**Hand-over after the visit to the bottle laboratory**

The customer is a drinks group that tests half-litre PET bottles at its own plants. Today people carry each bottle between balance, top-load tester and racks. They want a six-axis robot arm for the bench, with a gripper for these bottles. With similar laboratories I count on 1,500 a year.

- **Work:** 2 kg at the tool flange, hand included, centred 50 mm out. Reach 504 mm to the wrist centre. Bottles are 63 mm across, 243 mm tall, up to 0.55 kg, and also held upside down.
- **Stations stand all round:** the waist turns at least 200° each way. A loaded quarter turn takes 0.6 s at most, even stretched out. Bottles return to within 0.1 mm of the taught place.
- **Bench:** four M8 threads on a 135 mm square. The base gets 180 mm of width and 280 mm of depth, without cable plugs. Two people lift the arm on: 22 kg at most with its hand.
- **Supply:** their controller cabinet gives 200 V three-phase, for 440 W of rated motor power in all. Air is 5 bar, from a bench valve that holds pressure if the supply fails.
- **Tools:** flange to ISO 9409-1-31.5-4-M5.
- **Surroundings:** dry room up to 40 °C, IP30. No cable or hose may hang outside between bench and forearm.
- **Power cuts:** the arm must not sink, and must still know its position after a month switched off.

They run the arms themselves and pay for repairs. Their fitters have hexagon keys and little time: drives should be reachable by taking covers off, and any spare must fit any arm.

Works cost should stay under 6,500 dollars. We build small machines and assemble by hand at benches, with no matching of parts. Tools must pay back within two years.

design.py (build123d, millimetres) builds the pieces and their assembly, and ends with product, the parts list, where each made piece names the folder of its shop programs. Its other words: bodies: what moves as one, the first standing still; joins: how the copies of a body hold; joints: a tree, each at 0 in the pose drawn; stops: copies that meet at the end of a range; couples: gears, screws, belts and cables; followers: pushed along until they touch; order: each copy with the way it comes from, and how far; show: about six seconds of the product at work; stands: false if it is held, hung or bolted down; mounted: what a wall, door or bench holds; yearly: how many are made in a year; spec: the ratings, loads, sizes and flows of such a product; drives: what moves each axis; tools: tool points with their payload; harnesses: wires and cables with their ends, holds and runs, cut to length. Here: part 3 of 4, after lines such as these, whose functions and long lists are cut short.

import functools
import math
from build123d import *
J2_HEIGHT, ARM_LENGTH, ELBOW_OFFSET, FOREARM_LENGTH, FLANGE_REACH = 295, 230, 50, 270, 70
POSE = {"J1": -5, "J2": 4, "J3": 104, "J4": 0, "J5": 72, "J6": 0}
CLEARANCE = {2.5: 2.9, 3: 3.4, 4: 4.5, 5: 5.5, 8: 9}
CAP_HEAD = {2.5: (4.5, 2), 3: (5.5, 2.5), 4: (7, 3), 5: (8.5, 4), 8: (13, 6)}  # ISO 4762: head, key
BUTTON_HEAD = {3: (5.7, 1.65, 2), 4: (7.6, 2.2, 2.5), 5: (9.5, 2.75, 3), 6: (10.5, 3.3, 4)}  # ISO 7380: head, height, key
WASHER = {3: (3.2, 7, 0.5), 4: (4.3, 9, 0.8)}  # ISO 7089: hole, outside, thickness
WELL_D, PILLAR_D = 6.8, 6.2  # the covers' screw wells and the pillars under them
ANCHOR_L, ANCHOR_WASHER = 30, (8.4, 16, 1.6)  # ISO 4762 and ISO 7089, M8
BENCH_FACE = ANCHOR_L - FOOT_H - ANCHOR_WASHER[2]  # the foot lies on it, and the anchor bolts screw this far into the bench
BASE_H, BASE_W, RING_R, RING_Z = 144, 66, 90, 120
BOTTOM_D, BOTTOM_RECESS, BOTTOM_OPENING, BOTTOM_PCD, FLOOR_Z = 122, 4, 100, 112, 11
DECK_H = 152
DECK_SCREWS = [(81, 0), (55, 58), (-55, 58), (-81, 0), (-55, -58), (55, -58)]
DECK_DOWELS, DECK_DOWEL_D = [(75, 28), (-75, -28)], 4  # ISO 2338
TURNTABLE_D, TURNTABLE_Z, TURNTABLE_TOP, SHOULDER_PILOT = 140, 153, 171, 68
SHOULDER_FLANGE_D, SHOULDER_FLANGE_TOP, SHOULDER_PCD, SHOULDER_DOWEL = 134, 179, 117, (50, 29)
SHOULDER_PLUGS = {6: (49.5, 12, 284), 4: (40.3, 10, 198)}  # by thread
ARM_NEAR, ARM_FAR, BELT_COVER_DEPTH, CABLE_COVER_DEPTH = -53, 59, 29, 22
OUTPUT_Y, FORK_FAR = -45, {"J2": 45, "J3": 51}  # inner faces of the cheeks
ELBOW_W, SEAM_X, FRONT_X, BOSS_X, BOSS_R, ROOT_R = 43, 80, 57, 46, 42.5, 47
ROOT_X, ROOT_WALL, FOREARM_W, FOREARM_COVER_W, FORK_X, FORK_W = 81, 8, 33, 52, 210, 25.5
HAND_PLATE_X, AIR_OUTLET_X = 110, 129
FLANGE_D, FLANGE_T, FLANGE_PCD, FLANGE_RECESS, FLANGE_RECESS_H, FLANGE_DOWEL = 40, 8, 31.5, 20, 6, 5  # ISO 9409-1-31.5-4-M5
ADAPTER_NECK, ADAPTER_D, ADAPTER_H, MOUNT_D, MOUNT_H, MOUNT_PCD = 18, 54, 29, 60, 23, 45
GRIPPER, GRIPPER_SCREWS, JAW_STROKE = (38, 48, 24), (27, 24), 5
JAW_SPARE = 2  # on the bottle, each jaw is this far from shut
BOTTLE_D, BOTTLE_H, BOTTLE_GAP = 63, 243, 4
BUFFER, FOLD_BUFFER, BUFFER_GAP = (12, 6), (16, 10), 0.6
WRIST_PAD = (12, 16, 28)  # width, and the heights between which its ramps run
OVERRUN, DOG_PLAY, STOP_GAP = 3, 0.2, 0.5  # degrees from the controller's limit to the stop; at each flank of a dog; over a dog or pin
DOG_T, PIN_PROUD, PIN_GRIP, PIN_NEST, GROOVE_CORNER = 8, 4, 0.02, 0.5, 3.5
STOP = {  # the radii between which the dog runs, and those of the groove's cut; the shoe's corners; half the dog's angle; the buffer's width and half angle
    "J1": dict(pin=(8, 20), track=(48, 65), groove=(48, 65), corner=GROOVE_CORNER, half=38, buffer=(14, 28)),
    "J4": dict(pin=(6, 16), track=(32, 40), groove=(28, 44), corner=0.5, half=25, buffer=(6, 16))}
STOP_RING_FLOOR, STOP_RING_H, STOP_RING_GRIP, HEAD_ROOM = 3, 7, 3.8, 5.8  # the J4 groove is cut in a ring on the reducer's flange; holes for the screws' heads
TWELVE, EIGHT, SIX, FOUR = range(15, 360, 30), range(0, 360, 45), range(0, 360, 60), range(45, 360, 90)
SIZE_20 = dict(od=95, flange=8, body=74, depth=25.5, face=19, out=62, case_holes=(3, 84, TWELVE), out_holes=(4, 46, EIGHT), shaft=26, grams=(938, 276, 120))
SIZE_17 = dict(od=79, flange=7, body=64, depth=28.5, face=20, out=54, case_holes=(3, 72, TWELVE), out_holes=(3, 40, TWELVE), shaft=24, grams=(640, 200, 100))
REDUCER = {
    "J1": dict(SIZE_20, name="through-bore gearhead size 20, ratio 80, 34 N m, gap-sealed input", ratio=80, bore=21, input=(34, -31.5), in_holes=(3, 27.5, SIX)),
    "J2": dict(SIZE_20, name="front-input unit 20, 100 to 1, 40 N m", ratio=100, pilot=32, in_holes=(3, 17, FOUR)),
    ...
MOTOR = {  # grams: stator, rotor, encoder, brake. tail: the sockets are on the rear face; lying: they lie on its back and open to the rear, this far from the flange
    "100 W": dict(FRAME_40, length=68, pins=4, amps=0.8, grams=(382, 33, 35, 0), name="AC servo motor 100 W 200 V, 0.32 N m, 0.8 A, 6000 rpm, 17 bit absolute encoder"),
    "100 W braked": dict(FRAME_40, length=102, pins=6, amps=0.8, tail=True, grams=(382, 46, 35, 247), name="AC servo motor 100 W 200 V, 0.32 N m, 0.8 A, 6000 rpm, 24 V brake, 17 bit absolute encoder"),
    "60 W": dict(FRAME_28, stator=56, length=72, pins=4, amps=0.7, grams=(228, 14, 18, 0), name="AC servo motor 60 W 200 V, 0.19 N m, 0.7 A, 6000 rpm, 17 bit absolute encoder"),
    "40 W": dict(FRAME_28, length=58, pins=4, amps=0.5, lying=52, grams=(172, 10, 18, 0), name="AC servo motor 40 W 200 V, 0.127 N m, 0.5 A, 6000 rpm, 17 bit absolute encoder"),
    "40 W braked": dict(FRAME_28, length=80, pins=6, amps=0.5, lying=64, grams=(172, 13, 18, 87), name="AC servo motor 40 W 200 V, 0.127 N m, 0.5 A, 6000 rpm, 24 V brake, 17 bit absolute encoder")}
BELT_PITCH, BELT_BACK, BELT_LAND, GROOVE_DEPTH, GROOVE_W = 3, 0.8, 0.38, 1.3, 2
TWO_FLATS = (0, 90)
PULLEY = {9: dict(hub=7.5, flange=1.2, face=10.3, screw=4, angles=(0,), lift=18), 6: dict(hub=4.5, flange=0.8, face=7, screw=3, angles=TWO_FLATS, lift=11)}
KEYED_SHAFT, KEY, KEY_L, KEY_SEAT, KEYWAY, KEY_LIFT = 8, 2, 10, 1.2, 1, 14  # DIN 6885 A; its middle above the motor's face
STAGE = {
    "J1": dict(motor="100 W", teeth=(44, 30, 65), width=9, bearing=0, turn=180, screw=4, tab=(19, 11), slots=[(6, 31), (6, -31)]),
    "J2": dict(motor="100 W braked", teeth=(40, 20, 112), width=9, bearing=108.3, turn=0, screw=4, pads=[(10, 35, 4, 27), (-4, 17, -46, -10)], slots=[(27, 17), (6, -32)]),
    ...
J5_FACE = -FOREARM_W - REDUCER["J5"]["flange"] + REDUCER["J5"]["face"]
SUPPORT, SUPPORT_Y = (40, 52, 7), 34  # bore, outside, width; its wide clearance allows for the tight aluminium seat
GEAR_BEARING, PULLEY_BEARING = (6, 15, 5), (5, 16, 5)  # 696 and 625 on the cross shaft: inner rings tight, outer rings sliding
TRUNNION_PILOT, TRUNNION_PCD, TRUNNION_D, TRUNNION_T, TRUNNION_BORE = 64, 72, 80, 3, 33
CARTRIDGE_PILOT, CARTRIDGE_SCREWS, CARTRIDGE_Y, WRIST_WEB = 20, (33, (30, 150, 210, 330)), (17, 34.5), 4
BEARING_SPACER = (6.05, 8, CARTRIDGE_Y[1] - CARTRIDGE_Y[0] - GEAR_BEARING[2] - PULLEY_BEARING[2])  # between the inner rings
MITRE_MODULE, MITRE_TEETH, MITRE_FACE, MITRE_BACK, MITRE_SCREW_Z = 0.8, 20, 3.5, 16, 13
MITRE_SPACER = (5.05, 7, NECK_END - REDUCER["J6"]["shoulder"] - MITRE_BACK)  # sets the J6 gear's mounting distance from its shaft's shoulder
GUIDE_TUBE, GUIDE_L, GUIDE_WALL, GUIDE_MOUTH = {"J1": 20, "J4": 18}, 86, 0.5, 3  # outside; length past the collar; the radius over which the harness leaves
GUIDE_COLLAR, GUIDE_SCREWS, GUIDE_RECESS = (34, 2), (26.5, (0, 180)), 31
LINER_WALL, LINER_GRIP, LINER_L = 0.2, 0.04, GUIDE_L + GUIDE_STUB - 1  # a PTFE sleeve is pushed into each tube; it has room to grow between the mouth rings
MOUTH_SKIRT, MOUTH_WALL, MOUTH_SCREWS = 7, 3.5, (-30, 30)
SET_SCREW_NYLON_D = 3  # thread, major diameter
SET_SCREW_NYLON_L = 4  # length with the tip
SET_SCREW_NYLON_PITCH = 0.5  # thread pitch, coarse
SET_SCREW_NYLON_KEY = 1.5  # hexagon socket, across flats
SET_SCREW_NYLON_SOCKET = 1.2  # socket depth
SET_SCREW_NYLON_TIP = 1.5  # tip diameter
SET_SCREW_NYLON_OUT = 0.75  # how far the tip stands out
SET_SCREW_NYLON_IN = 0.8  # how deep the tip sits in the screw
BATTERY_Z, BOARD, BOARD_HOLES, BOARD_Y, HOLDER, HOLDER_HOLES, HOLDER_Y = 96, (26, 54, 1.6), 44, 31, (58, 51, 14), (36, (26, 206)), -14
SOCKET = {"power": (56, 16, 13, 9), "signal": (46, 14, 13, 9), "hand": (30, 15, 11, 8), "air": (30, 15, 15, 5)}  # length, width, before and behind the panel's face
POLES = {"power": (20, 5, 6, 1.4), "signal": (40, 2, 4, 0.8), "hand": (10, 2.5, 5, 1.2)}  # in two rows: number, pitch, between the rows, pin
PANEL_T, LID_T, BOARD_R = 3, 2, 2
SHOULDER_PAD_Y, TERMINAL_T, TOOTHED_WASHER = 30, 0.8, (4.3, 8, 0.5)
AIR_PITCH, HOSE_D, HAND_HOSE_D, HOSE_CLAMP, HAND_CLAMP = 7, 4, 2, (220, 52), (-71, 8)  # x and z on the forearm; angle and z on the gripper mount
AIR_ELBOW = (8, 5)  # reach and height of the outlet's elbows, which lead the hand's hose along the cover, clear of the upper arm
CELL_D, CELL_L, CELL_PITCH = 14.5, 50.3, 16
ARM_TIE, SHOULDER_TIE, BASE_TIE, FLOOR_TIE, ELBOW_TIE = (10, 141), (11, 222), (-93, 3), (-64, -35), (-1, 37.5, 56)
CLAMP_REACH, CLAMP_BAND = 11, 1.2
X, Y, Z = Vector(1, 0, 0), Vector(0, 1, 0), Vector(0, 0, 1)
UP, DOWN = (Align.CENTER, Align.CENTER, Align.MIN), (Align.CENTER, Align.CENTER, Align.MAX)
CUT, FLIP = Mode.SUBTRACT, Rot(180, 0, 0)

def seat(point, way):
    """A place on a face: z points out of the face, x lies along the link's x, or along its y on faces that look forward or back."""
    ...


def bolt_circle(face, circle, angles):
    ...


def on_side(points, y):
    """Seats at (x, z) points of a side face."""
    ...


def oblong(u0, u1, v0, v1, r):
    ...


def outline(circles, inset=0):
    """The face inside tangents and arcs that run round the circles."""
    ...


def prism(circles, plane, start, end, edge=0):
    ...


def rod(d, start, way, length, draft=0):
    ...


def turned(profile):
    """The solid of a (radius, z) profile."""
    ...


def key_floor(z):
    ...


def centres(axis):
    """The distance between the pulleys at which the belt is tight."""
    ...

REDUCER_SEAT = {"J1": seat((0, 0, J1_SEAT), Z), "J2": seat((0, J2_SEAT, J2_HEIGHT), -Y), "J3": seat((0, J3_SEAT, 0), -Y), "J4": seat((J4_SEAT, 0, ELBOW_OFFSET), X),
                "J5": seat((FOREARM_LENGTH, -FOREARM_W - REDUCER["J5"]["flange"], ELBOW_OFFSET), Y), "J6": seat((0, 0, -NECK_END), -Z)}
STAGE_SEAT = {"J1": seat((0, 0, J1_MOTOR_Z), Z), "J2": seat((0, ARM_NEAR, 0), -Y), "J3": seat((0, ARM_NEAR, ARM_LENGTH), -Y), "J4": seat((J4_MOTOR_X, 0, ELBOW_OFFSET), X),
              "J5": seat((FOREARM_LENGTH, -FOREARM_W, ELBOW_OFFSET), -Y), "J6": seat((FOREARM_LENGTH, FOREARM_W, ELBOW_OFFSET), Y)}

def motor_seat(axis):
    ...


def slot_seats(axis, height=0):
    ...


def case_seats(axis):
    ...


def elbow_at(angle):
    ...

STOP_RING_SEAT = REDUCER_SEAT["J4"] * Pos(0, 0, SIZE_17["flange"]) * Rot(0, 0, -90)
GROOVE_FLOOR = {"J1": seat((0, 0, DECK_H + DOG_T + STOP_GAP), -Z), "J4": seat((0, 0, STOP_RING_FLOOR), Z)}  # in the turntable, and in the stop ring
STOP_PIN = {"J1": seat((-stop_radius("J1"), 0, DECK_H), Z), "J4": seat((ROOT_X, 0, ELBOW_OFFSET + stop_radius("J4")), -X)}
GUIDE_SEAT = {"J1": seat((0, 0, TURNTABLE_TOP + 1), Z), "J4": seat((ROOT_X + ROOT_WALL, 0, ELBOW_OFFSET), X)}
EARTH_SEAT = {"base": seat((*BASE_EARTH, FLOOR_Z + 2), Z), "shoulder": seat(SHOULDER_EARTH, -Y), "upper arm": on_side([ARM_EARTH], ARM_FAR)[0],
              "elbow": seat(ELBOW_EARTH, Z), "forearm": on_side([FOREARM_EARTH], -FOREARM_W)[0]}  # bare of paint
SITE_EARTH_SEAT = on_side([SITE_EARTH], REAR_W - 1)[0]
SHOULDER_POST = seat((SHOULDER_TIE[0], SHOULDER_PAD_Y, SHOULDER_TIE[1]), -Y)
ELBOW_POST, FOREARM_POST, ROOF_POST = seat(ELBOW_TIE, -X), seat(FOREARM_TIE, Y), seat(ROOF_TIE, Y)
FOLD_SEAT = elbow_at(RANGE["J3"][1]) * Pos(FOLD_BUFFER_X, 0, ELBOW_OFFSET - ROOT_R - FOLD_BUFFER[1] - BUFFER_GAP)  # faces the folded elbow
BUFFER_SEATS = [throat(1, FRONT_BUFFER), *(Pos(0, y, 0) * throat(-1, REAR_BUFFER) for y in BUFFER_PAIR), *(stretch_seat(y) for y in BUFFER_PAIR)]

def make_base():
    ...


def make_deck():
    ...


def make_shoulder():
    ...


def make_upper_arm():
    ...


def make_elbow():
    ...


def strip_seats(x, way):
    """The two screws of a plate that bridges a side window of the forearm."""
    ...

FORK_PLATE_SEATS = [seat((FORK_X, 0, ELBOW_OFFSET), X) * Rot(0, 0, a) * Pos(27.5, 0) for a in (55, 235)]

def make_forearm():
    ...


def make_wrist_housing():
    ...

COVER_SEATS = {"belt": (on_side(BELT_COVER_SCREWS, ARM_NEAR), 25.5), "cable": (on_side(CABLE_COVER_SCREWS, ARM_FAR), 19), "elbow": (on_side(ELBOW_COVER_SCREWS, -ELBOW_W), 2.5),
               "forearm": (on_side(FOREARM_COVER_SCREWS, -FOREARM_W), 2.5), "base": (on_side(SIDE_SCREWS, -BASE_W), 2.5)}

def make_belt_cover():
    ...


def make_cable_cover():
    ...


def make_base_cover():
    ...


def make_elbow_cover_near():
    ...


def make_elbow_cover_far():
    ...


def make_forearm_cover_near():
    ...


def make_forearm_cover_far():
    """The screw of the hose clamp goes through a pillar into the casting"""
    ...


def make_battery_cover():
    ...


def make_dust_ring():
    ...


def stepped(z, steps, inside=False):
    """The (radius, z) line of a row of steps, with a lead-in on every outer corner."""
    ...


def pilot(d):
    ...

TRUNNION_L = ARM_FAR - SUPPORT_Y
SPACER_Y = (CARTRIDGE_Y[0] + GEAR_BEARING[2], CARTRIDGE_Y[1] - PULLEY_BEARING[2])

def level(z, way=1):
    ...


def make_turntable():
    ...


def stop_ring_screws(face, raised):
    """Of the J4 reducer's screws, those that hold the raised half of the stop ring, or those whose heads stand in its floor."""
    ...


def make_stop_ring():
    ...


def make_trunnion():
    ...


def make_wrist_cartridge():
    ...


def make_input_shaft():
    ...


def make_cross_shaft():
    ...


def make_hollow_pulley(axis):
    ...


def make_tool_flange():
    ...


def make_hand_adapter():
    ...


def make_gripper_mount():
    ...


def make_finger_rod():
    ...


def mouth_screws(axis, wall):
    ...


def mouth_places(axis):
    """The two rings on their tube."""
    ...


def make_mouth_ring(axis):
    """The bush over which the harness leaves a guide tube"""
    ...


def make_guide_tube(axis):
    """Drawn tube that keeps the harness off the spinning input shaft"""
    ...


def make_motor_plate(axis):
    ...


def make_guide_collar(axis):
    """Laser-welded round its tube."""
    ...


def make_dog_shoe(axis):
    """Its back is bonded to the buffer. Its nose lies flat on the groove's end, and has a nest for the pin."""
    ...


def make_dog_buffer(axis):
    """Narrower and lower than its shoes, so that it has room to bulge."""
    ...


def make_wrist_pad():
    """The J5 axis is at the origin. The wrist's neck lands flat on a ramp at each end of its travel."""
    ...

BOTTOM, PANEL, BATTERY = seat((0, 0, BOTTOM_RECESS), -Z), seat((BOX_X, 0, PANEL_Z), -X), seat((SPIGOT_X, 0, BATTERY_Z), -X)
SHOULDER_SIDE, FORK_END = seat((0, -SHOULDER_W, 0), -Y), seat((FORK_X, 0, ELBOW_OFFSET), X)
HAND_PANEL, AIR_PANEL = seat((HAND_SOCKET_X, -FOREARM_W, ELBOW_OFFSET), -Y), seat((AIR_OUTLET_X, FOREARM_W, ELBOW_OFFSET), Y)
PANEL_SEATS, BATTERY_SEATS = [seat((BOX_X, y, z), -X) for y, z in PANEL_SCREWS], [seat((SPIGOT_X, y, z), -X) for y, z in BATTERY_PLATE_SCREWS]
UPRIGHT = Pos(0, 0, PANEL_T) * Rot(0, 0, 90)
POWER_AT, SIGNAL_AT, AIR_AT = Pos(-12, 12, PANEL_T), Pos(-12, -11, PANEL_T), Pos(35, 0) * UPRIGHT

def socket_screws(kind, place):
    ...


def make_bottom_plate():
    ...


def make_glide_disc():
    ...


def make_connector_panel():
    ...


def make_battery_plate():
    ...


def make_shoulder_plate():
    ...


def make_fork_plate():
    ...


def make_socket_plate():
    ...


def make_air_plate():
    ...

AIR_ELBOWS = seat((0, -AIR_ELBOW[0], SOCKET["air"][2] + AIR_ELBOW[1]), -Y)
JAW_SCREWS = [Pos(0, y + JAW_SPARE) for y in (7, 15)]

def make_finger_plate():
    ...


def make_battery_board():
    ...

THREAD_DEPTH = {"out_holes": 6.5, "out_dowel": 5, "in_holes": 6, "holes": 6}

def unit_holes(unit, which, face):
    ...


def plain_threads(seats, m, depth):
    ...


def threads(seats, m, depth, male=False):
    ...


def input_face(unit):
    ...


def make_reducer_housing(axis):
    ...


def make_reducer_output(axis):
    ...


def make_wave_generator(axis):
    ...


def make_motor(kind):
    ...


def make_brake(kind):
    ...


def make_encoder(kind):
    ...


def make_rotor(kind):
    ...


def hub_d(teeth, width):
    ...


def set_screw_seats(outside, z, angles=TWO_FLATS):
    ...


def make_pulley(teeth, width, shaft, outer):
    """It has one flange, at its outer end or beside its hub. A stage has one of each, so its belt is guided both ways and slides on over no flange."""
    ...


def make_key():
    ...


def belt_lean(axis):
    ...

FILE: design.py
def make_belt(axis):
    """The driven pulley is at the origin, the motor's on +x; a tooth lies where the belt leaves the driven pulley."""
    (r1, r2, a), c, width = belt_lean(axis), centres(axis), STAGE[axis]["width"]
    run, wrap = c * math.cos(a), r2 * (math.pi - 2 * a)

    def point(s, h):
        polar = lambda x, r, t, on=0: (x + (r + h) * math.cos(t) + on * math.sin(t), (r + h) * math.sin(t) - on * math.cos(t))
        s %= STAGE[axis]["teeth"][2] * BELT_PITCH
        if s < run:
            return polar(0, r1, math.pi / 2 - a, s)
        if s < run + wrap:
            return polar(c, r2, math.pi / 2 - a - (s - run) / r2)
        if s < 2 * run + wrap:
            return polar(c, r2, a - math.pi / 2, s - run - wrap)
        return polar(0, r1, a - math.pi / 2 - (s - 2 * run - wrap) / r1)

    tooth = [(-0.85, 0), (-0.45, 1.1), (0.45, 1.1), (0.85, 0)]
    inside = Wire.make_polygon([point(k * BELT_PITCH + u, -BELT_LAND + 0.02 - depth) for k in range(STAGE[axis]["teeth"][2]) for u, depth in tooth])
    with BuildPart() as belt:
        extrude(Pos(0, 0, -width / 2) * Face(outline([(0, 0, r1 + BELT_BACK), (c, 0, r2 + BELT_BACK)]).outer_wire(), [inside]), amount=width, dir=Z)
    return belt.part


def make_mitre_gear():
    """The cones' apex is at the origin."""
    r, m, slant = MITRE_MODULE * MITRE_TEETH / 2, MITRE_MODULE, math.sqrt(0.5)
    cone = r / slant
    toe, involute = 1 - MITRE_FACE / cone, lambda t: math.tan(t) - t
    flank = []
    for h in (-1.4, -0.8, -0.4, 0, 0.5, 1):
        radius = cone + h * m
        angle = (math.pi * m / 2 - 0.05) / (2 * cone) + involute(math.radians(20)) - involute(math.acos(min(cone * math.cos(math.radians(20)) / radius, 1)))
        flank.append((radius * math.cos(angle) - cone, radius * math.sin(angle)))
    heel = [Vector(r + h * slant, w, r - h * slant) for h, w in flank + [(h, -w) for h, w in flank[::-1]]]
    tooth = Solid.make_loft([Wire.make_polygon([p * f for p in heel]) for f in (0.995, toe + 0.005)], ruled=True)
    root = (r - 1.25 * m * slant, r + 1.25 * m * slant)
    with BuildPart() as gear:
        add(turned([(2.5, root[1] * toe + 0.5), (root[0] * toe - 0.5, root[1] * toe + 0.5), (root[0] * toe, root[1] * toe), root, (6, sum(root) - 6), (6, MITRE_BACK), (2.5, MITRE_BACK)]))
        add([Rot(0, 0, 360 * k / MITRE_TEETH) * tooth for k in range(MITRE_TEETH)])
        plain_threads(set_screw_seats(13, MITRE_SCREW_Z), 3, 4.8)
    return gear.part


def make_bearing_ring(size, outer):
    small, large, width = size
    middle = small + (0.4 if size == SUPPORT else 0.32) * (large - small)
    inside, outside = (middle + 0.06, large) if outer else (small, middle)
    with BuildPart() as ring:
        Cylinder(outside / 2, width, align=UP)
        Hole(inside / 2)
        chamfer(ring.edges().filter_by(GeomType.CIRCLE), 0.2)
    return ring.part


def make_socket(kind, reduced=False):
    """A panel socket, or the block of four push-in air couplings."""
    length, width, front, back = SOCKET[kind]
    with BuildPart() as socket:
        add(prism(oblong(-length / 2, length / 2, -width / 2, width / 2, 2), Plane.XY, -back, front))
        add(prism(oblong(-length / 2 - 8, length / 2 + 8, -width / 2 - 1.5, width / 2 + 1.5, 3), Plane.XY, 0, 2.5))
        with Locations(*socket_screws(kind, Pos())):
            Hole(CLEARANCE[3] / 2)
        if kind == "air":
            with GridLocations(AIR_PITCH, 0, 4, 1):
                Cylinder(3, front + 1.5, align=UP)
                Hole(HOSE_D / 2 + 0.05)
            for mouth in bolt_circle(AIR_ELBOWS, AIR_PITCH, (0, 180)) * reduced:
                corner = mouth.position + Y * AIR_ELBOW[0]
                add([rod(6, mouth.position, Y, AIR_ELBOW[0] + 3), rod(5, corner, -Z, 12)])
                add([rod(HAND_HOSE_D + 0.1, mouth.position, Y, AIR_ELBOW[0] + 1), rod(1.5, corner, -Z, 12)], mode=CUT)
        else:
            add(prism(oblong(2 - length / 2, length / 2 - 2, 2 - width / 2, width / 2 - 2, 1), Plane.XY, front - 7, front), mode=CUT)
            poles, pitch, rows, pin = POLES[kind]
            with GridLocations(pitch, rows, poles // 2, 2):
                Cylinder(pin / 2, front - 2.5, align=UP)
            if kind == "power":
                with Locations(*[((poles / 2 - 1) * pitch / 2, way * rows / 2) for way in (-1, 1)]):  # the two earth pins lead
                    Cylinder(pin / 2, front - 0.5, align=UP)
            with Locations((length / 4, width / 2 - 2)):  # key: the plug goes in one way only
                Box(2.5, 3, front, align=UP)
    return socket.part


CELL_Z = 4 + CELL_D / 2

def make_cell_holder():
    with BuildPart() as holder:
        Box(*HOLDER, align=UP)
        add([rod(CELL_D + 0.04, (-CELL_L / 2, v * CELL_PITCH, CELL_Z), X, CELL_L) for v in (-1, 0, 1)], mode=CUT)
        with Locations(*bolt_circle(level(HOLDER[2]), *HOLDER_HOLES)):
            CounterBoreHole(CLEARANCE[3] / 2, WELL_D / 2, HOLDER[2] - 2)
    return holder.part


def make_cell():
    with BuildPart() as cell:
        add(turned([(0, 0), *stepped(0, [(CELL_D, CELL_L - 1.2), (5, CELL_L)]), (0, CELL_L)]))
    return cell.part


GRIPPER_PORTS = seat((0, -GRIPPER[1] / 2 - 11, 3), -Z)


def make_gripper_body():
    with BuildPart() as body:
        Box(*GRIPPER, align=UP)
        chamfer(body.edges().filter_by(Axis.Z), 1.5)
        Cylinder(pilot(12) / 2, 2, align=DOWN)
        for way in (-1, 1):  # guideways
            with Locations((0, way * (10 + JAW_STROKE / 2), 16)):
                Box(18.06, 16 + JAW_STROKE, 4.06, align=UP, mode=CUT)
                Box(14.06, 16 + JAW_STROKE, 9, align=UP, mode=CUT)
        with Locations(*[level(GRIPPER[2]) * p for p in GridLocations(*GRIPPER_SCREWS, 2, 2).locations]):
            CounterBoreHole(CLEARANCE[4] / 2, 3.8, 7)
        plain_threads([seat((x, way * GRIPPER[1] / 2, 13), Y * way) for way in (-1, 1) for x in (-12, 12)], 4, 6)  # its other mounting holes
        for mouth in bolt_circle(GRIPPER_PORTS, AIR_PITCH, (0, 180)):  # push-in elbows
            add([rod(6, mouth.position, Z, 13), rod(5, mouth.position + Z * 10, Y, 12)])
            add(rod(HAND_HOSE_D + 0.1, mouth.position, Z, 8), mode=CUT)
    return body.part


JAW_FACE = level(GRIPPER[2] + 1)


def make_gripper_jaw():
    with BuildPart() as jaw:
        with Locations((0, 10 + JAW_SPARE, 16.03)):
            Box(18, 16, 4, align=UP)
            Box(14, 16, GRIPPER[2] - 15.03, align=UP)
        plain_threads([JAW_FACE * p for p in JAW_SCREWS], 3, 7)
    return jaw.part


def make_bottle():
    r, wall = BOTTLE_D / 2, 0.5
    line = [(0, 4), (14, 4), (22, 0), (r, 4), (r, 74), (r - 2.5, 86), (r, 100), (r, 156), (13, 205), (13, BOTTLE_H - 2)]
    with BuildPart() as bottle:
        for inset, mode in ((0, Mode.ADD), (wall, CUT)):
            with BuildSketch(Plane.XZ) as half:
                Polygon(*[(max(u - inset, 0), z + inset) for u, z in line], (0, BOTTLE_H - 2 + inset), align=None)
                fillet([v for v in half.vertices() if v.X > 1 and v.Y < BOTTLE_H - 10], 6)
            revolve(axis=Axis.Z, mode=mode)
    return bottle.part


def make_bottle_cap():
    with BuildPart() as cap:
        add(turned([(13, -20), (15, -20), (15, -1), (14, 0), (0, 0), (0, -2), (13, -2)]))
    return cap.part


def key_socket(z, key, depth):
    with BuildSketch(Plane.XY.offset(z - depth)) as hexagon:
        RegularPolygon(key / 2, 6, major_radius=False)
    extrude(hexagon.sketch, amount=depth, mode=CUT)


def shank(m, length):
    return [(0, -length), (0.38 * m, -length), (m / 2, 0.12 * m - length), (m / 2, 0)]


def make_cap_screw(m, length):
    head, key = CAP_HEAD[m]
    with BuildPart() as screw:
        add(turned([*shank(m, length), (head / 2, 0), (head / 2, 0.9 * m), (0.45 * head, m), (0, m)]))
        key_socket(m, key, 0.55 * m)
    return screw.part


def make_button_screw(m, length):
    head, height, key = BUTTON_HEAD[m]
    with BuildPart() as screw:
        with BuildSketch(Plane.XZ):
            with BuildLine():
                Polyline((0.7 * key, height), (0, height), *shank(m, length), (head / 2, 0), (head / 2, 0.15 * height))
                RadiusArc((0.7 * key, height), (head / 2, 0.15 * height), head / 2)
            make_face()
        revolve(axis=Axis.Z)
        key_socket(height, key, 0.65 * height)
    return screw.part


def make_set_screw(m, length):
    with BuildPart() as screw:
        add(turned([*shank(m, length), (0, 0)]))
        key_socket(0, m / 2, 0.5 * m)
    return screw.part


def make_set_screw_nylon_screw():
    up = (Align.CENTER, Align.CENTER, Align.MIN)
    with BuildPart() as screw:
        with Locations((0, 0, SET_SCREW_NYLON_OUT)):
            Cylinder(SET_SCREW_NYLON_D / 2, SET_SCREW_NYLON_L - SET_SCREW_NYLON_OUT, align=up)
        chamfer(screw.edges().filter_by(GeomType.CIRCLE), 0.6 * SET_SCREW_NYLON_PITCH)
        with Locations((0, 0, SET_SCREW_NYLON_OUT)):
            Cylinder(SET_SCREW_NYLON_TIP / 2, SET_SCREW_NYLON_IN, align=up, mode=Mode.SUBTRACT)
        with BuildSketch(Plane.XY.offset(SET_SCREW_NYLON_L)):
            RegularPolygon(SET_SCREW_NYLON_KEY / 2, 6, major_radius=False)
        extrude(amount=-SET_SCREW_NYLON_SOCKET, mode=Mode.SUBTRACT)
    return screw.part


def make_set_screw_nylon_tip():
    with BuildPart() as tip:
        Cylinder(SET_SCREW_NYLON_TIP / 2, SET_SCREW_NYLON_OUT + SET_SCREW_NYLON_IN, align=(Align.CENTER, Align.CENTER, Align.MIN))
        chamfer(tip.edges().sort_by(Axis.Z)[0], 0.08 * SET_SCREW_NYLON_TIP)
    return tip.part


def make_dowel(d, length):
    with BuildPart() as pin:
        add(turned([(0, 0), *stepped(0, [(d, length)]), (0, length)]))
    return pin.part


def make_washer(hole, outside, thickness):
    with BuildPart() as washer:
        Cylinder(outside / 2, thickness, align=UP)
        Hole(hole / 2)
    return washer.part


def make_toothed_washer():
    hole, outside, thickness = TOOTHED_WASHER
    with BuildPart() as washer:
        add(make_washer(hole, outside, thickness))
        with PolarLocations(outside / 2, 8):
            Box(2, 1.2, thickness, align=UP, mode=CUT)
    return washer.part


def make_post(m, length):
    with BuildPart() as post:
        with BuildSketch():
            RegularPolygon(CAP_HEAD[m][0] / 2, 6, major_radius=False)
        extrude(amount=length)
        add(turned([*shank(m, 6), (0, 0)]))
        plain_threads([level(length)], m, min(8, length - 2))
    return post.part


def clamp_eye(bundle):
    return seat((CLAMP_REACH, 0, bundle / 2 + CLAMP_BAND), Y)


def make_cable_clamp(bundle):
    with BuildPart() as clamp:
        with Locations((CLAMP_REACH / 2 - 2, 0)):
            Box(CLAMP_REACH + 4, 8, 2, align=UP)
        Hole(CLEARANCE[3] / 2)
        with Locations(clamp_eye(bundle)):
            Cylinder(bundle / 2 + CLAMP_BAND, 8)
            Cylinder(bundle / 2, 8, mode=CUT)
    return clamp.part


def make_buffer(d, height):
    with BuildPart() as buffer:
        Cylinder(d / 2, height, align=UP)
        fillet(buffer.edges().sort_by(Axis.Z)[-1], 1.5)
        add(turned([*shank(4, 5), (0, 0)]))
    return buffer.part


# ======== The parts list

PIECES, MAKERS = {}, {}
WHITE, COVER, ZINC = "white paint", "white plastic", "zinc steel"
CASTING, ALUMINIUM, SHEET, STAINLESS = "aluminium A356", "aluminium 6061-T6", "steel DC01", "stainless steel 304"


def made(name, material, finish, make, *sizes):
    PIECES[name], MAKERS[name] = {"folder": name.lower().replace(" ", "_"), "material": material, "finish": finish}, functools.partial(make, *sizes)


def bought(name, sold_as, make, *sizes, **facts):
    PIECES[name], MAKERS[name] = {"bought": sold_as, **facts}, functools.partial(make, *sizes)
    return name


for name, make in (("Base", make_base), ("Deck", make_deck), ("Shoulder", make_shoulder), ("Upper arm", make_upper_arm), ("Elbow", make_elbow), ("Forearm", make_forearm), ("Wrist housing", make_wrist_housing)):
    made(name, CASTING, WHITE, make)
for name, make in (("Base cover", make_base_cover), ("Belt cover", make_belt_cover), ("Cable cover", make_cable_cover), ("Elbow cover near", make_elbow_cover_near), ("Elbow cover far", make_elbow_cover_far),
                   ("Forearm cover near", make_forearm_cover_near), ("Forearm cover far", make_forearm_cover_far)):
    made(name, "ABS V0", COVER, make)
made("Dust ring", "TPE", COVER, make_dust_ring)
made("Wrist pad", "rubber NBR", "black rubber", make_wrist_pad)
made("Battery cover", "ABS V0", "#2c303a plastic", make_battery_cover)
made("Turntable", ALUMINIUM, WHITE, make_turntable)
for name, make in (("Trunnion", make_trunnion), ("Wrist cartridge", make_wrist_cartridge), ("Hand adapter", make_hand_adapter), ("Gripper mount", make_gripper_mount), ("Finger plate", make_finger_plate)):
    made(name, ALUMINIUM, "aluminium", make)
for name, make in (("Input shaft", make_input_shaft), ("Cross shaft", make_cross_shaft)):
    made(name, "alloy steel 42CrMo4", "bright steel", make)
made("Tool flange", "stainless steel 303", "stainless steel", make_tool_flange)
made("Finger rod", "alloy steel 42CrMo4", "nickel", make_finger_rod)
for axis in ("J1", "J4"):
    made(f"{axis} pulley", ALUMINIUM, "aluminium", make_hollow_pulley, axis)
    made(f"{axis} guide tube", STAINLESS, "stainless steel", make_guide_tube, axis)
    made(f"{axis} guide collar", STAINLESS, "stainless steel", make_guide_collar, axis)
    made(f"{axis} mouth ring", "acetal (POM)", "white plastic", make_mouth_ring, axis)
    made(f"{axis} dog shoe", "steel C45", ZINC, make_dog_shoe, axis)
    made(f"{axis} dog buffer", "TPU", "#4a4032 plastic", make_dog_buffer, axis)
made("J4 stop ring", ALUMINIUM, "aluminium", make_stop_ring)
MOTOR_PLATE = {axis: f"{axis} motor plate" if axis < "J5" else "Wrist motor plate" for axis in STAGE}
for axis, name in MOTOR_PLATE.items():
    made(name, ALUMINIUM, "aluminium", make_motor_plate, axis)
for name, finish, make in (("Bottom plate", ZINC, make_bottom_plate), ("Connector panel", ZINC, make_connector_panel), ("Battery plate", ZINC, make_battery_plate), ("Shoulder plate", WHITE, make_shoulder_plate),
                           ("Fork plate", WHITE, make_fork_plate), ("Socket plate", ZINC, make_socket_plate), ("Air plate", ZINC, make_air_plate)):
    made(name, SHEET, finish, make)
made("Glide disc", "acetal (POM)", "white plastic", make_glide_disc)
made("Battery board", "FR4", "green plastic", make_battery_board)

for axis, unit in REDUCER.items():
    sold_as, (case_g, out_g, in_g), (_, _, teeth), width = "strain wave reducer, " + unit["name"], unit["grams"], STAGE[axis]["teeth"], STAGE[axis]["width"]
    bought(f"{axis} reducer housing", sold_as, make_reducer_housing, axis, material="alloy steel", finish="bright steel", grams=case_g)
    bought(f"{axis} reducer output", sold_as, make_reducer_output, axis, material="bearing steel", finish="bright steel", grams=out_g, threads=threads(*unit_holes(unit, "out_holes", level(unit["face"]))))
    bought(f"{axis} wave generator", sold_as, make_wave_generator, axis, material="alloy steel", finish="bright steel", grams=in_g,
           threads=threads(*unit_holes(unit, "in_holes", input_face(unit))) if "in_holes" in unit else [])
    bought(f"{axis} belt", f"timing belt round-tooth 3 mm, {width} wide, endless, {teeth * BELT_PITCH} long, {teeth} teeth", make_belt, axis,
           material="rubber", finish="black rubber", grams=round(teeth * width / 150, 1))
for kind, motor in MOTOR.items():
    bought(f"Motor {kind}", motor["name"], make_motor, kind, material="aluminium", finish="black paint", grams=motor["grams"][0], threads=threads(*unit_holes(motor, "holes", Pos())))
    bought(f"Rotor {kind}", motor["name"], make_rotor, kind, material="steel", finish="bright steel", grams=motor["grams"][1])
    bought(f"Encoder {kind}", motor["name"], make_encoder, kind, material="PBT", finish="black plastic", grams=motor["grams"][2])
    if motor["grams"][3]:
        bought(f"Brake {kind.removesuffix(' braked')}", motor["name"], make_brake, kind, material="steel", finish="blackened steel", grams=motor["grams"][3])
for ring, outer in (("outer", True), ("inner", False)):
    bought(f"Support bearing {ring} ring", "thin section bearing 40 x 52 x 7, radial, sealed, clearance C4, 3.4 kN", make_bearing_ring, SUPPORT, outer, material="bearing steel", finish="ground steel", grams=16)
    bought(f"Gear bearing {ring} ring", "BEARING 696", make_bearing_ring, GEAR_BEARING, outer)
    bought(f"Pulley bearing {ring} ring", "BEARING 625", make_bearing_ring, PULLEY_BEARING, outer)
bought("Mitre gear", "mitre gear, module 0.8, 20 teeth, bore 5, hardened", make_mitre_gear, material="hardened steel", finish="blackened steel", grams=8, threads=threads(set_screw_seats(12, MITRE_SCREW_Z), 3, 3.5))
bought("Shim", "shim ring 5 x 7 x 0.7", make_washer, 5.05, 7, 0.7, material="steel", finish="bright steel", grams=0.1)
bought("Gear spacer", "spacer sleeve 5 x 7 x 15, steel, length ground to 0.02", make_washer, *MITRE_SPACER, material="steel", finish="ground steel", grams=2)
bought("Bearing spacer", "spacer sleeve 6 x 8 x 7.5, steel, length ground to 0.02", make_washer, *BEARING_SPACER, material="steel", finish="ground steel", grams=1.3)
for axis, d in GUIDE_TUBE.items():
    outside = d - 2 * GUIDE_WALL
    bought(f"{axis} tube liner", f"PTFE sleeving {outside:g} x {LINER_WALL}, {LINER_L} long", make_washer, outside - 2 * LINER_WALL, outside + LINER_GRIP, LINER_L, material="PTFE", finish="white plastic", grams=2.4)
sold_as = "set screw with nylon tip M3 x 4, socket 1.5"
bought("Tipped set screw", sold_as, make_set_screw_nylon_screw, material="steel, 45H", finish="blackened steel", grams=0.11,
       threads=[{"male": True, "d": SET_SCREW_NYLON_D, "pitch": SET_SCREW_NYLON_PITCH, "from": [0, 0, SET_SCREW_NYLON_OUT], "to": [0, 0, SET_SCREW_NYLON_L]}])
bought("Set screw tip", sold_as, make_set_screw_nylon_tip, material="pa66", finish="white nylon", grams=0.003)
for m, sizes in WASHER.items():
    bought(f"Washer M{m}", f"ISO7089 M{m}", make_washer, *sizes, material="hardened steel, 300 HV", finish=ZINC, grams=round((sizes[1] ** 2 - sizes[0] ** 2) * sizes[2] / 162, 2))
for axis, stop in STOP.items():
    d, length = stop["pin"]
    bought(f"{axis} stop pin", f"hardened dowel pin {d} m6 x {length}, steel, ISO 8734", make_dowel, d, length, material="hardened steel, 60 HRC", finish="ground steel", grams=round(d * d * length / 162, 1))
bought("Key", f"parallel key DIN6885 A {KEY} x {KEY} x {KEY_L}, steel C45", make_key, material="steel", finish="bright steel", grams=0.3)
bought("Toothed washer", "toothed lock washer DIN6797 A 4.3", make_toothed_washer, material="spring steel", finish=ZINC, grams=0.1)
bought("Anchor washer", "ISO7089 M8", make_washer, *ANCHOR_WASHER, finish=ZINC)
for name, (d, height), grams in (("Buffer", BUFFER, 2), ("Fold buffer", FOLD_BUFFER, 4)):
    bought(name, f"urethane buffer {d} x {height}, 90 Shore A, with M4 stud", make_buffer, d, height, material="rubber", finish="#4a4032 plastic", grams=grams, threads=threads([Pos()], 4, 5, True))
bought("Power socket", "rectangular panel connector, keyed, locked by two M3 jack screws, 20 poles at 5 mm with two leading earth pins, 400 V 10 A", make_socket, "power", material="PBT", finish="black plastic", grams=45)
bought("Signal socket", "rectangular panel connector, keyed, locked by two M3 jack screws, 40 poles at 2 mm, 50 V 2 A", make_socket, "signal", material="PBT", finish="black plastic", grams=45)
bought("Screw lock", "female screw lock M3 x 10 + 6, hexagon, for the jack screw of a cable's hood", make_post, 3, 10, material="steel", finish="nickel", grams=2,
       threads=threads([Pos()], 3, 6, True) + threads([level(10)], 3, 8))
bought("Hand socket", "rectangular panel connector, keyed, 10 poles, 50 V 3 A", make_socket, "hand", material="PBT", finish="black plastic", grams=12)
bought("Air coupling", "panel block of four push-in couplings for 4 mm tube", make_socket, "air", material="PBT", finish="dark grey plastic", grams=20)
bought("Reducing air coupling", "panel block of four push-in couplings for 4 mm tube, the middle two with plug-in elbows to 2 mm", make_socket, "air", True, material="PBT", finish="dark grey plastic", grams=20)
bought("Cell holder", "holder for three AA cells, common minus, with four leads", make_cell_holder, material="PP", finish="black plastic", grams=16)
bought("Cell", "lithium cell ER6, 3.6 V 2 Ah, size AA", make_cell, material="steel", finish="#6a3d9a plastic", grams=16)
GRIPPER_SOLD_AS = "parallel gripper, double air cylinder of 12 mm bore, 10 mm stroke, 40 N at 5 bar"
bought("Gripper body", GRIPPER_SOLD_AS, make_gripper_body, material="aluminium", finish="aluminium", grams=105)
bought("Gripper jaw", GRIPPER_SOLD_AS, make_gripper_jaw, material="stainless steel", finish="stainless steel", grams=17, threads=threads([JAW_FACE * p for p in JAW_SCREWS], 3, 7))
bought("Bottle", "PET bottle 0.5 l with cap", make_bottle, material="PET", finish="clear", grams=20, prop=True)
bought("Bottle cap", "PET bottle 0.5 l with cap", make_bottle_cap, material="PP", finish="white plastic", grams=3, prop=True)


def cap(m, length):
    """M3 and M4 are all of grade 12.9, and black, since zinc plating can make such hard steel brittle."""
    facts = dict(material="steel, 12.9", finish="blackened steel", grams=round(m * m * (length + 3 * m) / 187, 1)) if m < 5 else dict(finish=ZINC)
    return bought(f"Cap screw M{m}x{length}", f"ISO4762 M{m}x{length}", make_cap_screw, m, length, **facts)


def button(m, length):
    return bought(f"Button screw M{m}x{length}", f"ISO7380 M{m}x{length}", make_button_screw, m, length, finish=ZINC)


def set_screw(m):
    return bought(f"Set screw M{m}x4", f"ISO4026 M{m}x4", make_set_screw, m, 4)


def dowel(d, length):
    return bought(f"Dowel {d}x{length}", f"ISO2338 {d}x{length}", make_dowel, d, length)


def post(m, length):
    return bought(f"Post M{m}x{length}", f"male-female hexagon standoff M{m} x {length} + 6, steel", make_post, m, length, material="steel", finish=ZINC,
                  grams=round(length * m * m / 45, 1), threads=threads([Pos()], m, 6, True) + threads([level(length)], m, min(8, length - 2)))


def pulley(teeth, width, shaft, outer):
    size, hub = PULLEY[width], hub_d(teeth, width)
    sold_as = f"timing pulley HTD 3M, {teeth} teeth, {width} mm belt, one flange at the {'outer end' if outer else 'hub'}, bore {shaft}, " + ("keyway and set screw" if shaft == KEYED_SHAFT else "two set screws")
    return bought(f"{'Driven' if outer else 'Motor'} pulley {teeth}T", sold_as, make_pulley, teeth, width, shaft, outer, material="aluminium 6061", finish="aluminium",
                  grams=round(teeth * teeth * width / 340), threads=threads(set_screw_seats(hub, size["hub"] / 2, size["angles"]), size["screw"], (hub - shaft) / 2))



FRAME = {"base": Pos(0, 0, BENCH_FACE)}
FRAME["shoulder"] = FRAME["base"] * Rot(0, 0, POSE["J1"])
FRAME["upper arm"] = FRAME["shoulder"] * Pos(0, 0, J2_HEIGHT) * Rot(0, POSE["J2"], 0)
FRAME["elbow"] = FRAME["upper arm"] * elbow_at(POSE["J3"])
FRAME["forearm"] = FRAME["elbow"] * Pos(0, 0, ELBOW_OFFSET) * Rot(POSE["J4"], 0, 0) * Pos(0, 0, -ELBOW_OFFSET)
FRAME["wrist"] = FRAME["forearm"] * Pos(FOREARM_LENGTH, 0, ELBOW_OFFSET) * Rot(0, POSE["J5"] - 90, 0)
FRAME["hand"] = FRAME["wrist"] * seat((0, 0, -FLANGE_REACH), -Z) * Rot(0, 0, POSE["J6"])  # on the flange's face, z outward
GRIPPER_AT = Pos(0, 0, ADAPTER_H + MOUNT_H)
FRAME["near jaw"], FRAME["far jaw"] = FRAME["hand"] * GRIPPER_AT, FRAME["hand"] * GRIPPER_AT * Rot(0, 0, 180)
LINKS = ["base", "shoulder", "upper arm", "elbow", "forearm", "wrist", "hand"]
CARRIES_MOTOR = dict(zip(STAGE, ("base", "upper arm", "upper arm", "elbow", "forearm", "forearm")))
REDUCER_BETWEEN = dict(zip(STAGE, (("base", "shoulder"), ("shoulder", "upper arm"), ("elbow", "upper arm"), ("elbow", "forearm"), ("forearm", "wrist"), ("wrist", "hand"))))  # housing, output


def at(link, *point):
    return [round(v, 3) for v in (FRAME[link] * Pos(*point)).position]


def way(link, *direction):
    return [round(v, 6) for v in (FRAME[link] * Pos(Vector(*direction).normalized())).position - FRAME[link].position]


def normal(place):
    return (place * Pos(0, 0, 1)).position - place.position


# ======== Assembly, in its order. Set screws, posts and the screws of joints, drives and hand go in with medium threadlocker; mitre gears and stop dogs are greased.
# The screws in the outputs of J1 and J2 are tightened to 3.6 N m, those of J3 to 1.5 N m.

PLACES, BODIES, JOINS, COUPLES, NAMED = {}, {"base": []}, [], [], {}
STEPS, HOLDS = [[]], {}


def copies(piece, link, seats, body=None):
    """Copies at seats of a link; they move with that link, or with the body named."""
    names = []
    for place in seats if isinstance(seats, list) else [seats]:
        PLACES.setdefault(piece, []).append(FRAME[link] * place)
        names.append(f"{piece}-{len(PLACES[piece])}")
    BODIES.setdefault(body or link, []).extend(names)
    return names


def step(names, link=None, side=None, travel=40, **how):
    STEPS[-1].append({"put": names, **({"from": way(link, side), "travel": travel} if side else {}), **how})
    return names[0]


def fit(piece, link, place=Location(), side=None, travel=40, body=None, **how):
    return step(copies(piece, link, place, body), link, side, travel, **how)


def screws(piece, link, seats, grip=0, body=None, travel=None):
    """Screws, posts or dowels that go in along their seats' z; grip: how far their own origin lies above the seat."""
    length = 6 if piece.startswith(("Post", "Screw lock", "Buffer", "Fold buffer")) else MAKERS[piece].args[1]
    names = copies(piece, link, [s * Pos(0, 0, grip) for s in seats], body)
    step(names, link, normal(seats[0]), travel or length + 2)
    return names


def begin():
    STEPS.append([])


def finish(group, link=None, side=None, travel=40, **how):
    """Ends a sub-assembly that was built aside, and puts it in."""
    steps = STEPS.pop()
    STEPS[-1].append({"group": group, "steps": steps})
    step(["@" + group], link, side, travel, **how)


def fit_reducer(axis, side=None, spin=0):
    """spin: how far the wave generator is turned, seen from the link that carries the motor."""
    (link, driven), place = REDUCER_BETWEEN[axis], REDUCER_SEAT[axis]
    turn = {"J2": -POSE["J2"], "J3": POSE["J3"] - 90, "J5": POSE["J5"] - 90}.get(axis, POSE[axis])
    spin += turn if driven == CARRIES_MOTOR[axis] else 0
    step(copies(f"{axis} reducer housing", link, place) + copies(f"{axis} reducer output", link, place * Rot(0, 0, turn), driven)
         + copies(f"{axis} wave generator", link, place * Rot(0, 0, spin), f"{axis} input"), link, side, 70)


def phases(axis):
    """How far the driven and the motor's pulley are turned, so that their grooves take the belt's teeth."""
    (_, r2, a), stage = belt_lean(axis), STAGE[axis]
    first, pitch = stage["bearing"] + 90 - math.degrees(a), 360 / stage["teeth"][0]
    return first % pitch or pitch, (first + math.degrees(centres(axis) * math.cos(a) / r2)) % (360 / stage["teeth"][1])


def fit_set_screws(m, link, seats, body):
    for place in seats:
        screws(set_screw(m), link, [place], 4, body, 4)


def fit_pulley(axis, k, body):
    """The driven pulley (0) or the motor's (1), set to its height on a gauge: with a key and a set screw, or with two set screws on two flats."""
    stage, link = STAGE[axis], CARRIES_MOTOR[axis]
    size, shaft = PULLEY[stage["width"]], MOTOR[stage["motor"]]["shaft"]
    face = (motor_seat(axis) if k else STAGE_SEAT[axis]) * Rot(0, 0, phases(axis)[k])
    place = face * Pos(0, 0, size["lift"] - size["hub"] - size["flange"] - size["face"] / 2)
    if shaft == KEYED_SHAFT:
        fit("Key", link, face * key_floor(KEY_LIFT), body=body, path=moves(link, normal(face * key_floor(0)) * 2, normal(face) * 30))
    NAMED[axis, k] = fit(pulley(stage["teeth"][k], stage["width"], shaft, not k), link, place, normal(place), 30, body)
    fit_set_screws(size["screw"], link, [place * s for s in set_screw_seats(shaft if shaft == KEYED_SHAFT else shaft - 1, size["hub"] / 2, size["angles"])], body)


def fit_motor(axis, side, travel):
    """Motor, plate and pulley are built aside."""
    stage, link = STAGE[axis], CARRIES_MOTOR[axis]
    kind, motor, place = stage["motor"], MOTOR[stage["motor"]], motor_seat(axis) * Rot(0, 0, stage["turn"])
    begin()
    NAMED[axis] = copies(f"Motor {kind}", link, place) + copies(f"Rotor {kind}", link, motor_seat(axis) * Rot(0, 0, phases(axis)[1]), f"{axis} motor")
    brake = copies(f"Brake {kind.removesuffix(' braked')}", link, place) if motor["grams"][3] else []
    sections = [*NAMED[axis], *brake, *copies(f"Encoder {kind}", link, place)]
    NAMED.update({(axis, name.split()[0]): name for name in sections})
    step(sections)
    fit(MOTOR_PLATE[axis], link, place, normal(place))
    screws(cap(motor["holes"][0], motor["plate"] + 5), link, bolt_circle(place, *motor["holes"][1:]), motor["plate"])
    fit_pulley(axis, 1, f"{axis} motor")
    finish(f"{axis} motor unit", link, side, travel)


def fit_belt(axis, *path):
    stage, link = STAGE[axis], CARRIES_MOTOR[axis]
    NAMED[axis, "belt"] = fit(f"{axis} belt", link, STAGE_SEAT[axis] * Rot(0, 0, stage["bearing"]) * Pos(0, 0, PULLEY[stage["width"]]["lift"]), path=moves(link, *path))


def tension(axis, seats):
    """The plate, with heat paste on both faces, is pulled along its slots with a spring balance, and screwed down."""
    m, link = STAGE[axis]["screw"], CARRIES_MOTOR[axis]
    fit(f"Washer M{m}", link, seats, normal(seats[0]), 4)
    screws(cap(4, 14) if m == 4 else button(3, 10), link, seats, WASHER[m][2])
    COUPLES.append({"follows": f"{axis} motor", "drive": "cross shaft" if axis == "J6" else f"{axis} input", "between": [NAMED[axis, 1], NAMED[axis, 0]], "belt": NAMED[axis, "belt"]})


def fit_side_belt(axis, body):
    """J2, J3, J5 and J6: the belt slides onto the motor's pulley, and the driven pulley into the belt."""
    fit_belt(axis, normal(STAGE_SEAT[axis]) * 30)
    fit_pulley(axis, 0, body)
    tension(axis, slot_seats(axis, MOTOR[STAGE[axis]["motor"]]["plate"]))


def fit_hollow_drive(axis, *belt_path):
    """J1 and J4: reducer, hollow pulley and belt; then the motor, on two legs of the casting."""
    stage, link, out = STAGE[axis], CARRIES_MOTOR[axis], normal(REDUCER_SEAT[axis])
    begin()
    fit_reducer(axis, spin=phases(axis)[0])
    place = STAGE_SEAT[axis] * Rot(0, 0, phases(axis)[0]) * Pos(0, 0, PULLEY[stage["width"]]["lift"] - (stage["width"] + 1) / 2)
    NAMED[axis, 0] = fit(f"{axis} pulley", link, place, -out, 20, f"{axis} input")
    screws(cap(3, 16), link, bolt_circle(place * FLIP, *REDUCER[axis]["in_holes"][1:]), -1.5 if axis == "J1" else 0, f"{axis} input")
    finish(f"{axis} reducer unit", link, out, 80)
    if axis == "J1":
        screws(cap(3, 16), link, case_seats(axis), REDUCER[axis]["flange"])
    else:
        screws(cap(3, 14), link, stop_ring_screws(STOP_RING_SEAT, False))
        fit("J4 stop ring", link, STOP_RING_SEAT, out, 20)
        screws(cap(3, 18), link, stop_ring_screws(STOP_RING_SEAT, True), STOP_RING_GRIP)
    fit_belt(axis, *belt_path)
    fit_motor(axis, -out, 40)
    tension(axis, [s * FLIP for s in slot_seats(axis)])


def fit_stop_pin(axis, link, casting):
    JOINS.append([*screws(f"{axis} stop pin", link, [STOP_PIN[axis]], PIN_PROUD - STOP[axis]["pin"][1]), casting, "press"])


def fit_dog(axis, link, floor):
    """The second shoe is the first, turned over."""
    dog = f"{axis} dog"
    begin()
    buffer = fit(f"{dog} buffer", link, floor * Pos(0, 0, STOP_GAP / 2), body=dog)
    for place in (floor, floor * Pos(0, 0, DOG_T) * FLIP):
        JOINS.append([fit(f"{dog} shoe", link, place, place.y_axis.direction, 15, dog), buffer, "glue"])
    finish(dog, link, normal(floor))


def fit_earth_washer(link):
    NAMED[link, "earth"] = fit("Toothed washer", link, EARTH_SEAT[link], normal(EARTH_SEAT[link]), 10)


def fit_earth_screw(link):
    """It goes in once the harness is laid, and its ring terminal lies on the toothed washer."""
    screws(button(4, 8), link, [EARTH_SEAT[link]], TOOTHED_WASHER[2] + TERMINAL_T)


def fit_bearing(kind, link, place, side, outer_body, inner_body):
    return step(copies(f"{kind} bearing outer ring", link, place, outer_body) + copies(f"{kind} bearing inner ring", link, place, inner_body), link, side, 35)


def close_fork(axis):
    """J2 and J3: the near cheek is bolted to the reducer's output, the trunnion goes through the far one with the bearing on it."""
    near, far = STAGE_SEAT[axis], seat((0, ARM_FAR, STAGE_SEAT[axis].position.Z), Y)
    m, circle, angles = REDUCER[axis]["out_holes"]
    seats = bolt_circle(near, circle, angles)
    fit(f"Washer M{m}", "upper arm", seats, -Y, 4)
    screws(cap(m, 14), "upper arm", seats, WASHER[m][2])
    begin()
    trunnion = fit("Trunnion", "upper arm", far * Pos(0, 0, -TRUNNION_L))
    ring = fit_bearing("Support", "upper arm", far * Pos(0, 0, -TRUNNION_L), -Y, REDUCER_BETWEEN[axis][0], "upper arm")
    JOINS.append([ring.replace("outer", "inner"), trunnion, "press"])
    finish(f"{axis} trunnion", "upper arm", Y)
    screws(cap(3, 10), "upper arm", bolt_circle(far, TRUNNION_PCD, SIX), TRUNNION_T)
    nose = near * Rot(0, 0, phases(axis)[0]) * Pos(0, 0, ARM_NEAR - OUTPUT_Y + 1)
    fit("Input shaft", "upper arm", nose, -Y, body=f"{axis} input")
    screws(cap(3, 8), "upper arm", bolt_circle(nose, *REDUCER[axis]["in_holes"][1:]), 3, f"{axis} input")


def fit_guide_tube(axis, link, travel):
    face = GUIDE_SEAT[axis]
    begin()
    JOINS.append([fit(f"{axis} guide tube", link, face * Pos(0, 0, -GUIDE_L)), fit(f"{axis} guide collar", link, face, normal(face)), "weld"])
    finish(f"{axis} guide", link, normal(face), travel)
    screws(button(3, 6), link, bolt_circle(face, *GUIDE_SCREWS), GUIDE_COLLAR[1])


def fit_liner(axis, link, side):
    JOINS.append([fit(f"{axis} tube liner", link, GUIDE_SEAT[axis] * Pos(0, 0, -GUIDE_L), side, 110), f"{axis} guide tube-1", "press"])


def fit_mouth_ring(axis, link, end, *way_in):
    place = GUIDE_SEAT[axis] * Pos(0, 0, -GUIDE_L) * mouth_places(axis)[end]
    fit(f"{axis} mouth ring", link, place, path=moves(link, normal(place) * -15, *way_in))
    for screw in mouth_screws(axis, MOUTH_WALL):
        tip = place * screw * Pos(0, 0, -SET_SCREW_NYLON_L)
        step(copies("Tipped set screw", link, tip) + copies("Set screw tip", link, tip), link, normal(tip), 6)

def fit_socket(piece, kind, link, place):
    """The sockets of the two machine cables are held by the screw locks into which their hoods are screwed."""
    name = fit(piece, link, place, normal(place))
    screws("Screw lock" if kind in ("power", "signal") else button(3, 6), link, socket_screws(kind, place), 2.5)
    return name


def fit_cover(piece, link, side, kind, length, place=Location(), mirrored=False):
    seats, head = COVER_SEATS[kind]
    fit(piece, link, place, side, 90)
    seats = on_side([(s.position.X, s.position.Z) for s in seats], -seats[0].position.Y) if mirrored else [place * s for s in seats]
    screws(button(3, length), link, seats, head)


def fit_clamp(hold, link, place, turn, bundle, height=0, screw=6, way_in=()):
    """A clamp for the harness, on a post of that height."""
    if height:
        screws(post(3, height), link, [place])
    place *= Pos(0, 0, height) * Rot(0, 0, turn)
    piece = bought(f"Cable clamp {bundle}", f"latching cable clamp for {bundle} mm, screw-on", make_cable_clamp, bundle, material="PA6", finish="white plastic", grams=1)
    eye = place * clamp_eye(bundle)
    path = moves(link, normal(place) * (bundle + 7 if way_in else 10), *way_in)
    HOLDS[hold] = {"by": fit(piece, link, place, path=path), "at": at(link, eye.position), "along": way(link, normal(eye))}
    return fit(button(3, screw), link, place * Pos(0, 0, 2), path=path)


def moves(link, *steps):
    return [[round(v, 4) for v in Vector(way(link, s)) * s.length] for s in steps]


# Base and J1
fit("Base", "base")
fit_clamp("base", "base", seat((*BASE_TIE, FLOOR_Z), Z), 15, 13, 25, way_in=(X * 80, Z * 140))
fit_clamp("floor", "base", seat((*FLOOR_TIE, FLOOR_Z), Z), -90, 3, way_in=(X * 55 + Y * 30, Z * 140))
fit("Toothed washer", "base", SITE_EARTH_SEAT, Y, 10)  # the site's earth lead goes under this screw
screws(button(4, 6), "base", [SITE_EARTH_SEAT], TOOTHED_WASHER[2])
JOINS += [[pin, "Base-1", "press"] for pin in screws(dowel(DECK_DOWEL_D, 10), "base", [level(BASE_H) * Pos(p) for p in DECK_DOWELS], -6)]
begin()
fit("Deck", "base")
fit_stop_pin("J1", "base", "Deck-1")
fit_hollow_drive("J1", Z * -40)
finish("waist drive", "base", Z, 150)
screws(cap(4, 12), "base", [level(DECK_H - 4) * Pos(p) for p in DECK_SCREWS])
fit_dog("J1", "shoulder", level(DECK_H))
fit("Turntable", "shoulder", side=Z)
TURNTABLE_SEATS = bolt_circle(level(TURNTABLE_TOP + 1), *SIZE_20["out_holes"][1:])
fit("Washer M4", "shoulder", TURNTABLE_SEATS, Z, 4)
screws(cap(4, 16), "shoulder", TURNTABLE_SEATS, WASHER[4][2])
fit_guide_tube("J1", "shoulder", 100)
fit_mouth_ring("J1", "shoulder", 0, Z * -90)
fit_liner("J1", "shoulder", Z)
fit_mouth_ring("J1", "shoulder", 1)
JOINS += [[pin, "Turntable-1", "press"] for pin in screws(dowel(4, 10), "shoulder", [level(TURNTABLE_TOP) * Pos(SHOULDER_DOWEL)], -6)]
# Shoulder and J2
fit("Shoulder", "shoulder", side=Z)
screws(button(5, 14), "shoulder", bolt_circle(level(SHOULDER_FLANGE_TOP - 4), SHOULDER_PCD, SIX))
for m, point in SHOULDER_PLUGS.items():
    screws(button(m, 6), "shoulder", [seat(point, X)])
fit_clamp("shoulder", "shoulder", SHOULDER_POST, 180, 13, 20)
fit_reducer("J2", -Y, phases("J2")[0])
screws(cap(3, 16), "shoulder", case_seats("J2"), SIZE_20["flange"])
fit("Upper arm", "upper arm", path=moves("upper arm", Y * -1.8, Z * 130))
close_fork("J2")
for place in BUFFER_SEATS:
    screws("Buffer", "upper arm", [place])
screws("Fold buffer", "upper arm", [FOLD_SEAT])
# Elbow with J3 and J4
begin()
fit("Elbow", "elbow")
fit_hollow_drive("J4", X * -13, Z * 80)
fit_reducer("J3", -Y, phases("J3")[0])
screws(cap(3, 14), "elbow", case_seats("J3"), SIZE_17["flange"])
JOINS.append([fit("Dust ring", "elbow", seat((0, -ELBOW_W, 0), Y), -Y), "Elbow-1", "press"])
finish("elbow", path=moves("elbow", Y * 1.8, Z * 130))
close_fork("J3")
fit_motor("J2", -Y, 130)
fit_motor("J3", -Y, 130)
fit_side_belt("J2", "J2 input")
fit_side_belt("J3", "J3 input")
fit_clamp("upper arm", "upper arm", on_side([ARM_TIE], ARM_FAR)[0], 170, 13)
# Forearm
fit_dog("J4", "elbow", STOP_RING_SEAT * GROOVE_FLOOR["J4"])
begin()
fit("Forearm", "forearm")
fit_stop_pin("J4", "forearm", "Forearm-1")
fit_guide_tube("J4", "forearm", 320)
fit_mouth_ring("J4", "forearm", 1, Y * 60)
fit_liner("J4", "forearm", -X)
finish("forearm", "forearm", X, 100)
fit(cap(3, 12), "forearm", bolt_circle(GUIDE_SEAT["J4"], *SIZE_17["out_holes"][1:]), path=moves("forearm", X * 27.5, Y * 70))
fit_clamp("forearm", "forearm", FOREARM_POST, -90, 12, way_in=(Z * 20, Y * 60))
fit_clamp("roof", "forearm", ROOF_POST, -90, 4, way_in=(Z * -20, Y * 40))
fit_mouth_ring("J4", "forearm", 0, Y * 35 + Z * 70)
fit_clamp("elbow", "elbow", ELBOW_POST, 200, 12)
fit("Fork plate", "forearm", FORK_END, X, 110)
screws(button(3, 8), "forearm", FORK_PLATE_SEATS, LID_T)
JOINS.append([fit("Wrist pad", "forearm", seat((FOREARM_LENGTH, WRIST_PAD[0] / 2, ELBOW_OFFSET), -Y), X, 110), "Fork plate-1", "glue"])
# Wrist with J5 and J6
fit("Wrist housing", "wrist", side=-Z, travel=100)
begin()
fit_reducer("J5", spin=-phases("J5")[0] - TWO_FLATS[1])
JOINS.append([*screws(dowel(4, 10), "wrist", bolt_circle(seat((0, J5_FACE, 0), Y), *REDUCER["J5"]["out_dowel"][1:]), -THREAD_DEPTH["out_dowel"]), "J5 reducer output-1", "press"])
finish("J5 reducer unit", "forearm", -Y, 70)
screws(cap(3, 10), "forearm", [s * FLIP for s in case_seats("J5")])
screws(cap(4, 10), "wrist", bolt_circle(seat((0, J5_FACE + WRIST_WEB, 0), Y), *REDUCER["J5"]["out_holes"][1:]), travel=60)
TILT_AXIS = seat((0, 0, 0), Y)
CROSS, ROLL = TILT_AXIS * Rot(0, 0, phases("J6")[0] + 90 - POSE["J5"]), 180 / MITRE_TEETH - phases("J6")[0] - 90 + POSE["J5"]
begin()
fit("Cross shaft", "wrist", CROSS, body="cross shaft")  # it stands on its collar, and each bearing is pressed on by its inner ring
fit_bearing("Gear", "wrist", TILT_AXIS * Pos(0, 0, CARTRIDGE_Y[0]), Y, "wrist", "cross shaft")
fit("Bearing spacer", "wrist", CROSS * Pos(0, 0, SPACER_Y[0]), Y, body="cross shaft")
fit("Wrist cartridge", "wrist", TILT_AXIS, Y)
fit_bearing("Pulley", "wrist", TILT_AXIS * Pos(0, 0, SPACER_Y[1]), Y, "wrist", "cross shaft")
JOINS += [[f"{kind} bearing inner ring-1", "Cross shaft-1", "press"] for kind in ("Gear", "Pulley")]
fit("Mitre gear", "wrist", CROSS, -Y, body="cross shaft")
fit_set_screws(3, "wrist", [CROSS * s for s in set_screw_seats(4, MITRE_SCREW_Z)], "cross shaft")
ring = fit_bearing("Support", "wrist", TILT_AXIS * Pos(0, 0, FOREARM_W - SUPPORT[2]), -Y, "forearm", "wrist")
JOINS.append([ring.replace("outer", "inner"), "Wrist cartridge-1", "press"])
finish("wrist cartridge", "wrist", Y)
screws(cap(3, 16), "wrist", bolt_circle(TILT_AXIS, *CARTRIDGE_SCREWS), CARTRIDGE_Y[1])
begin()
fit_reducer("J6", spin=ROLL)
fit("Gear spacer", "wrist", level(-MITRE_BACK, -1), Z, body="J6 input")
fit("Mitre gear", "wrist", level(0, -1) * Rot(0, 0, ROLL), Z, body="J6 input")
fit_set_screws(3, "wrist", [level(0, -1) * Rot(0, 0, ROLL) * s for s in set_screw_seats(4, MITRE_SCREW_Z)], "J6 input")
finish("flange drive", "wrist", -Z, 60)
screws(cap(3, 12), "wrist", case_seats("J6"), REDUCER["J6"]["flange"])
fit("Tool flange", "hand", Pos(0, 0, -FLANGE_T), Z)
screws(cap(3, 10), "hand", bolt_circle(level(4.7 - FLANGE_T), *REDUCER["J6"]["out_holes"][1:]))
# Air outlet and rear panel; then the waist's harness and the trunk are laid and earthed
fit("Air plate", "forearm", AIR_PANEL, Y)
screws(button(3, 8), "forearm", strip_seats(AIR_OUTLET_X, 1), PANEL_T)
NAMED["air outlet"] = fit_socket("Reducing air coupling", "air", "forearm", AIR_PANEL * UPRIGHT)
fit("Connector panel", "base", PANEL, -X)
screws(button(3, 8), "base", PANEL_SEATS, PANEL_T)
fit_socket("Power socket", "power", "base", PANEL * POWER_AT)
fit_socket("Signal socket", "signal", "base", PANEL * SIGNAL_AT)
NAMED["air inlet"] = fit_socket("Air coupling", "air", "base", PANEL * AIR_AT)
for link in LINKS[:4]:
    fit_earth_washer(link)
for link in LINKS[:4]:
    fit_earth_screw(link)
# The wrist's motors; then the forearm's harness is laid, earthed and plugged to the trunk
fit_motor("J5", -Y, 100)
fit_side_belt("J5", "J5 input")
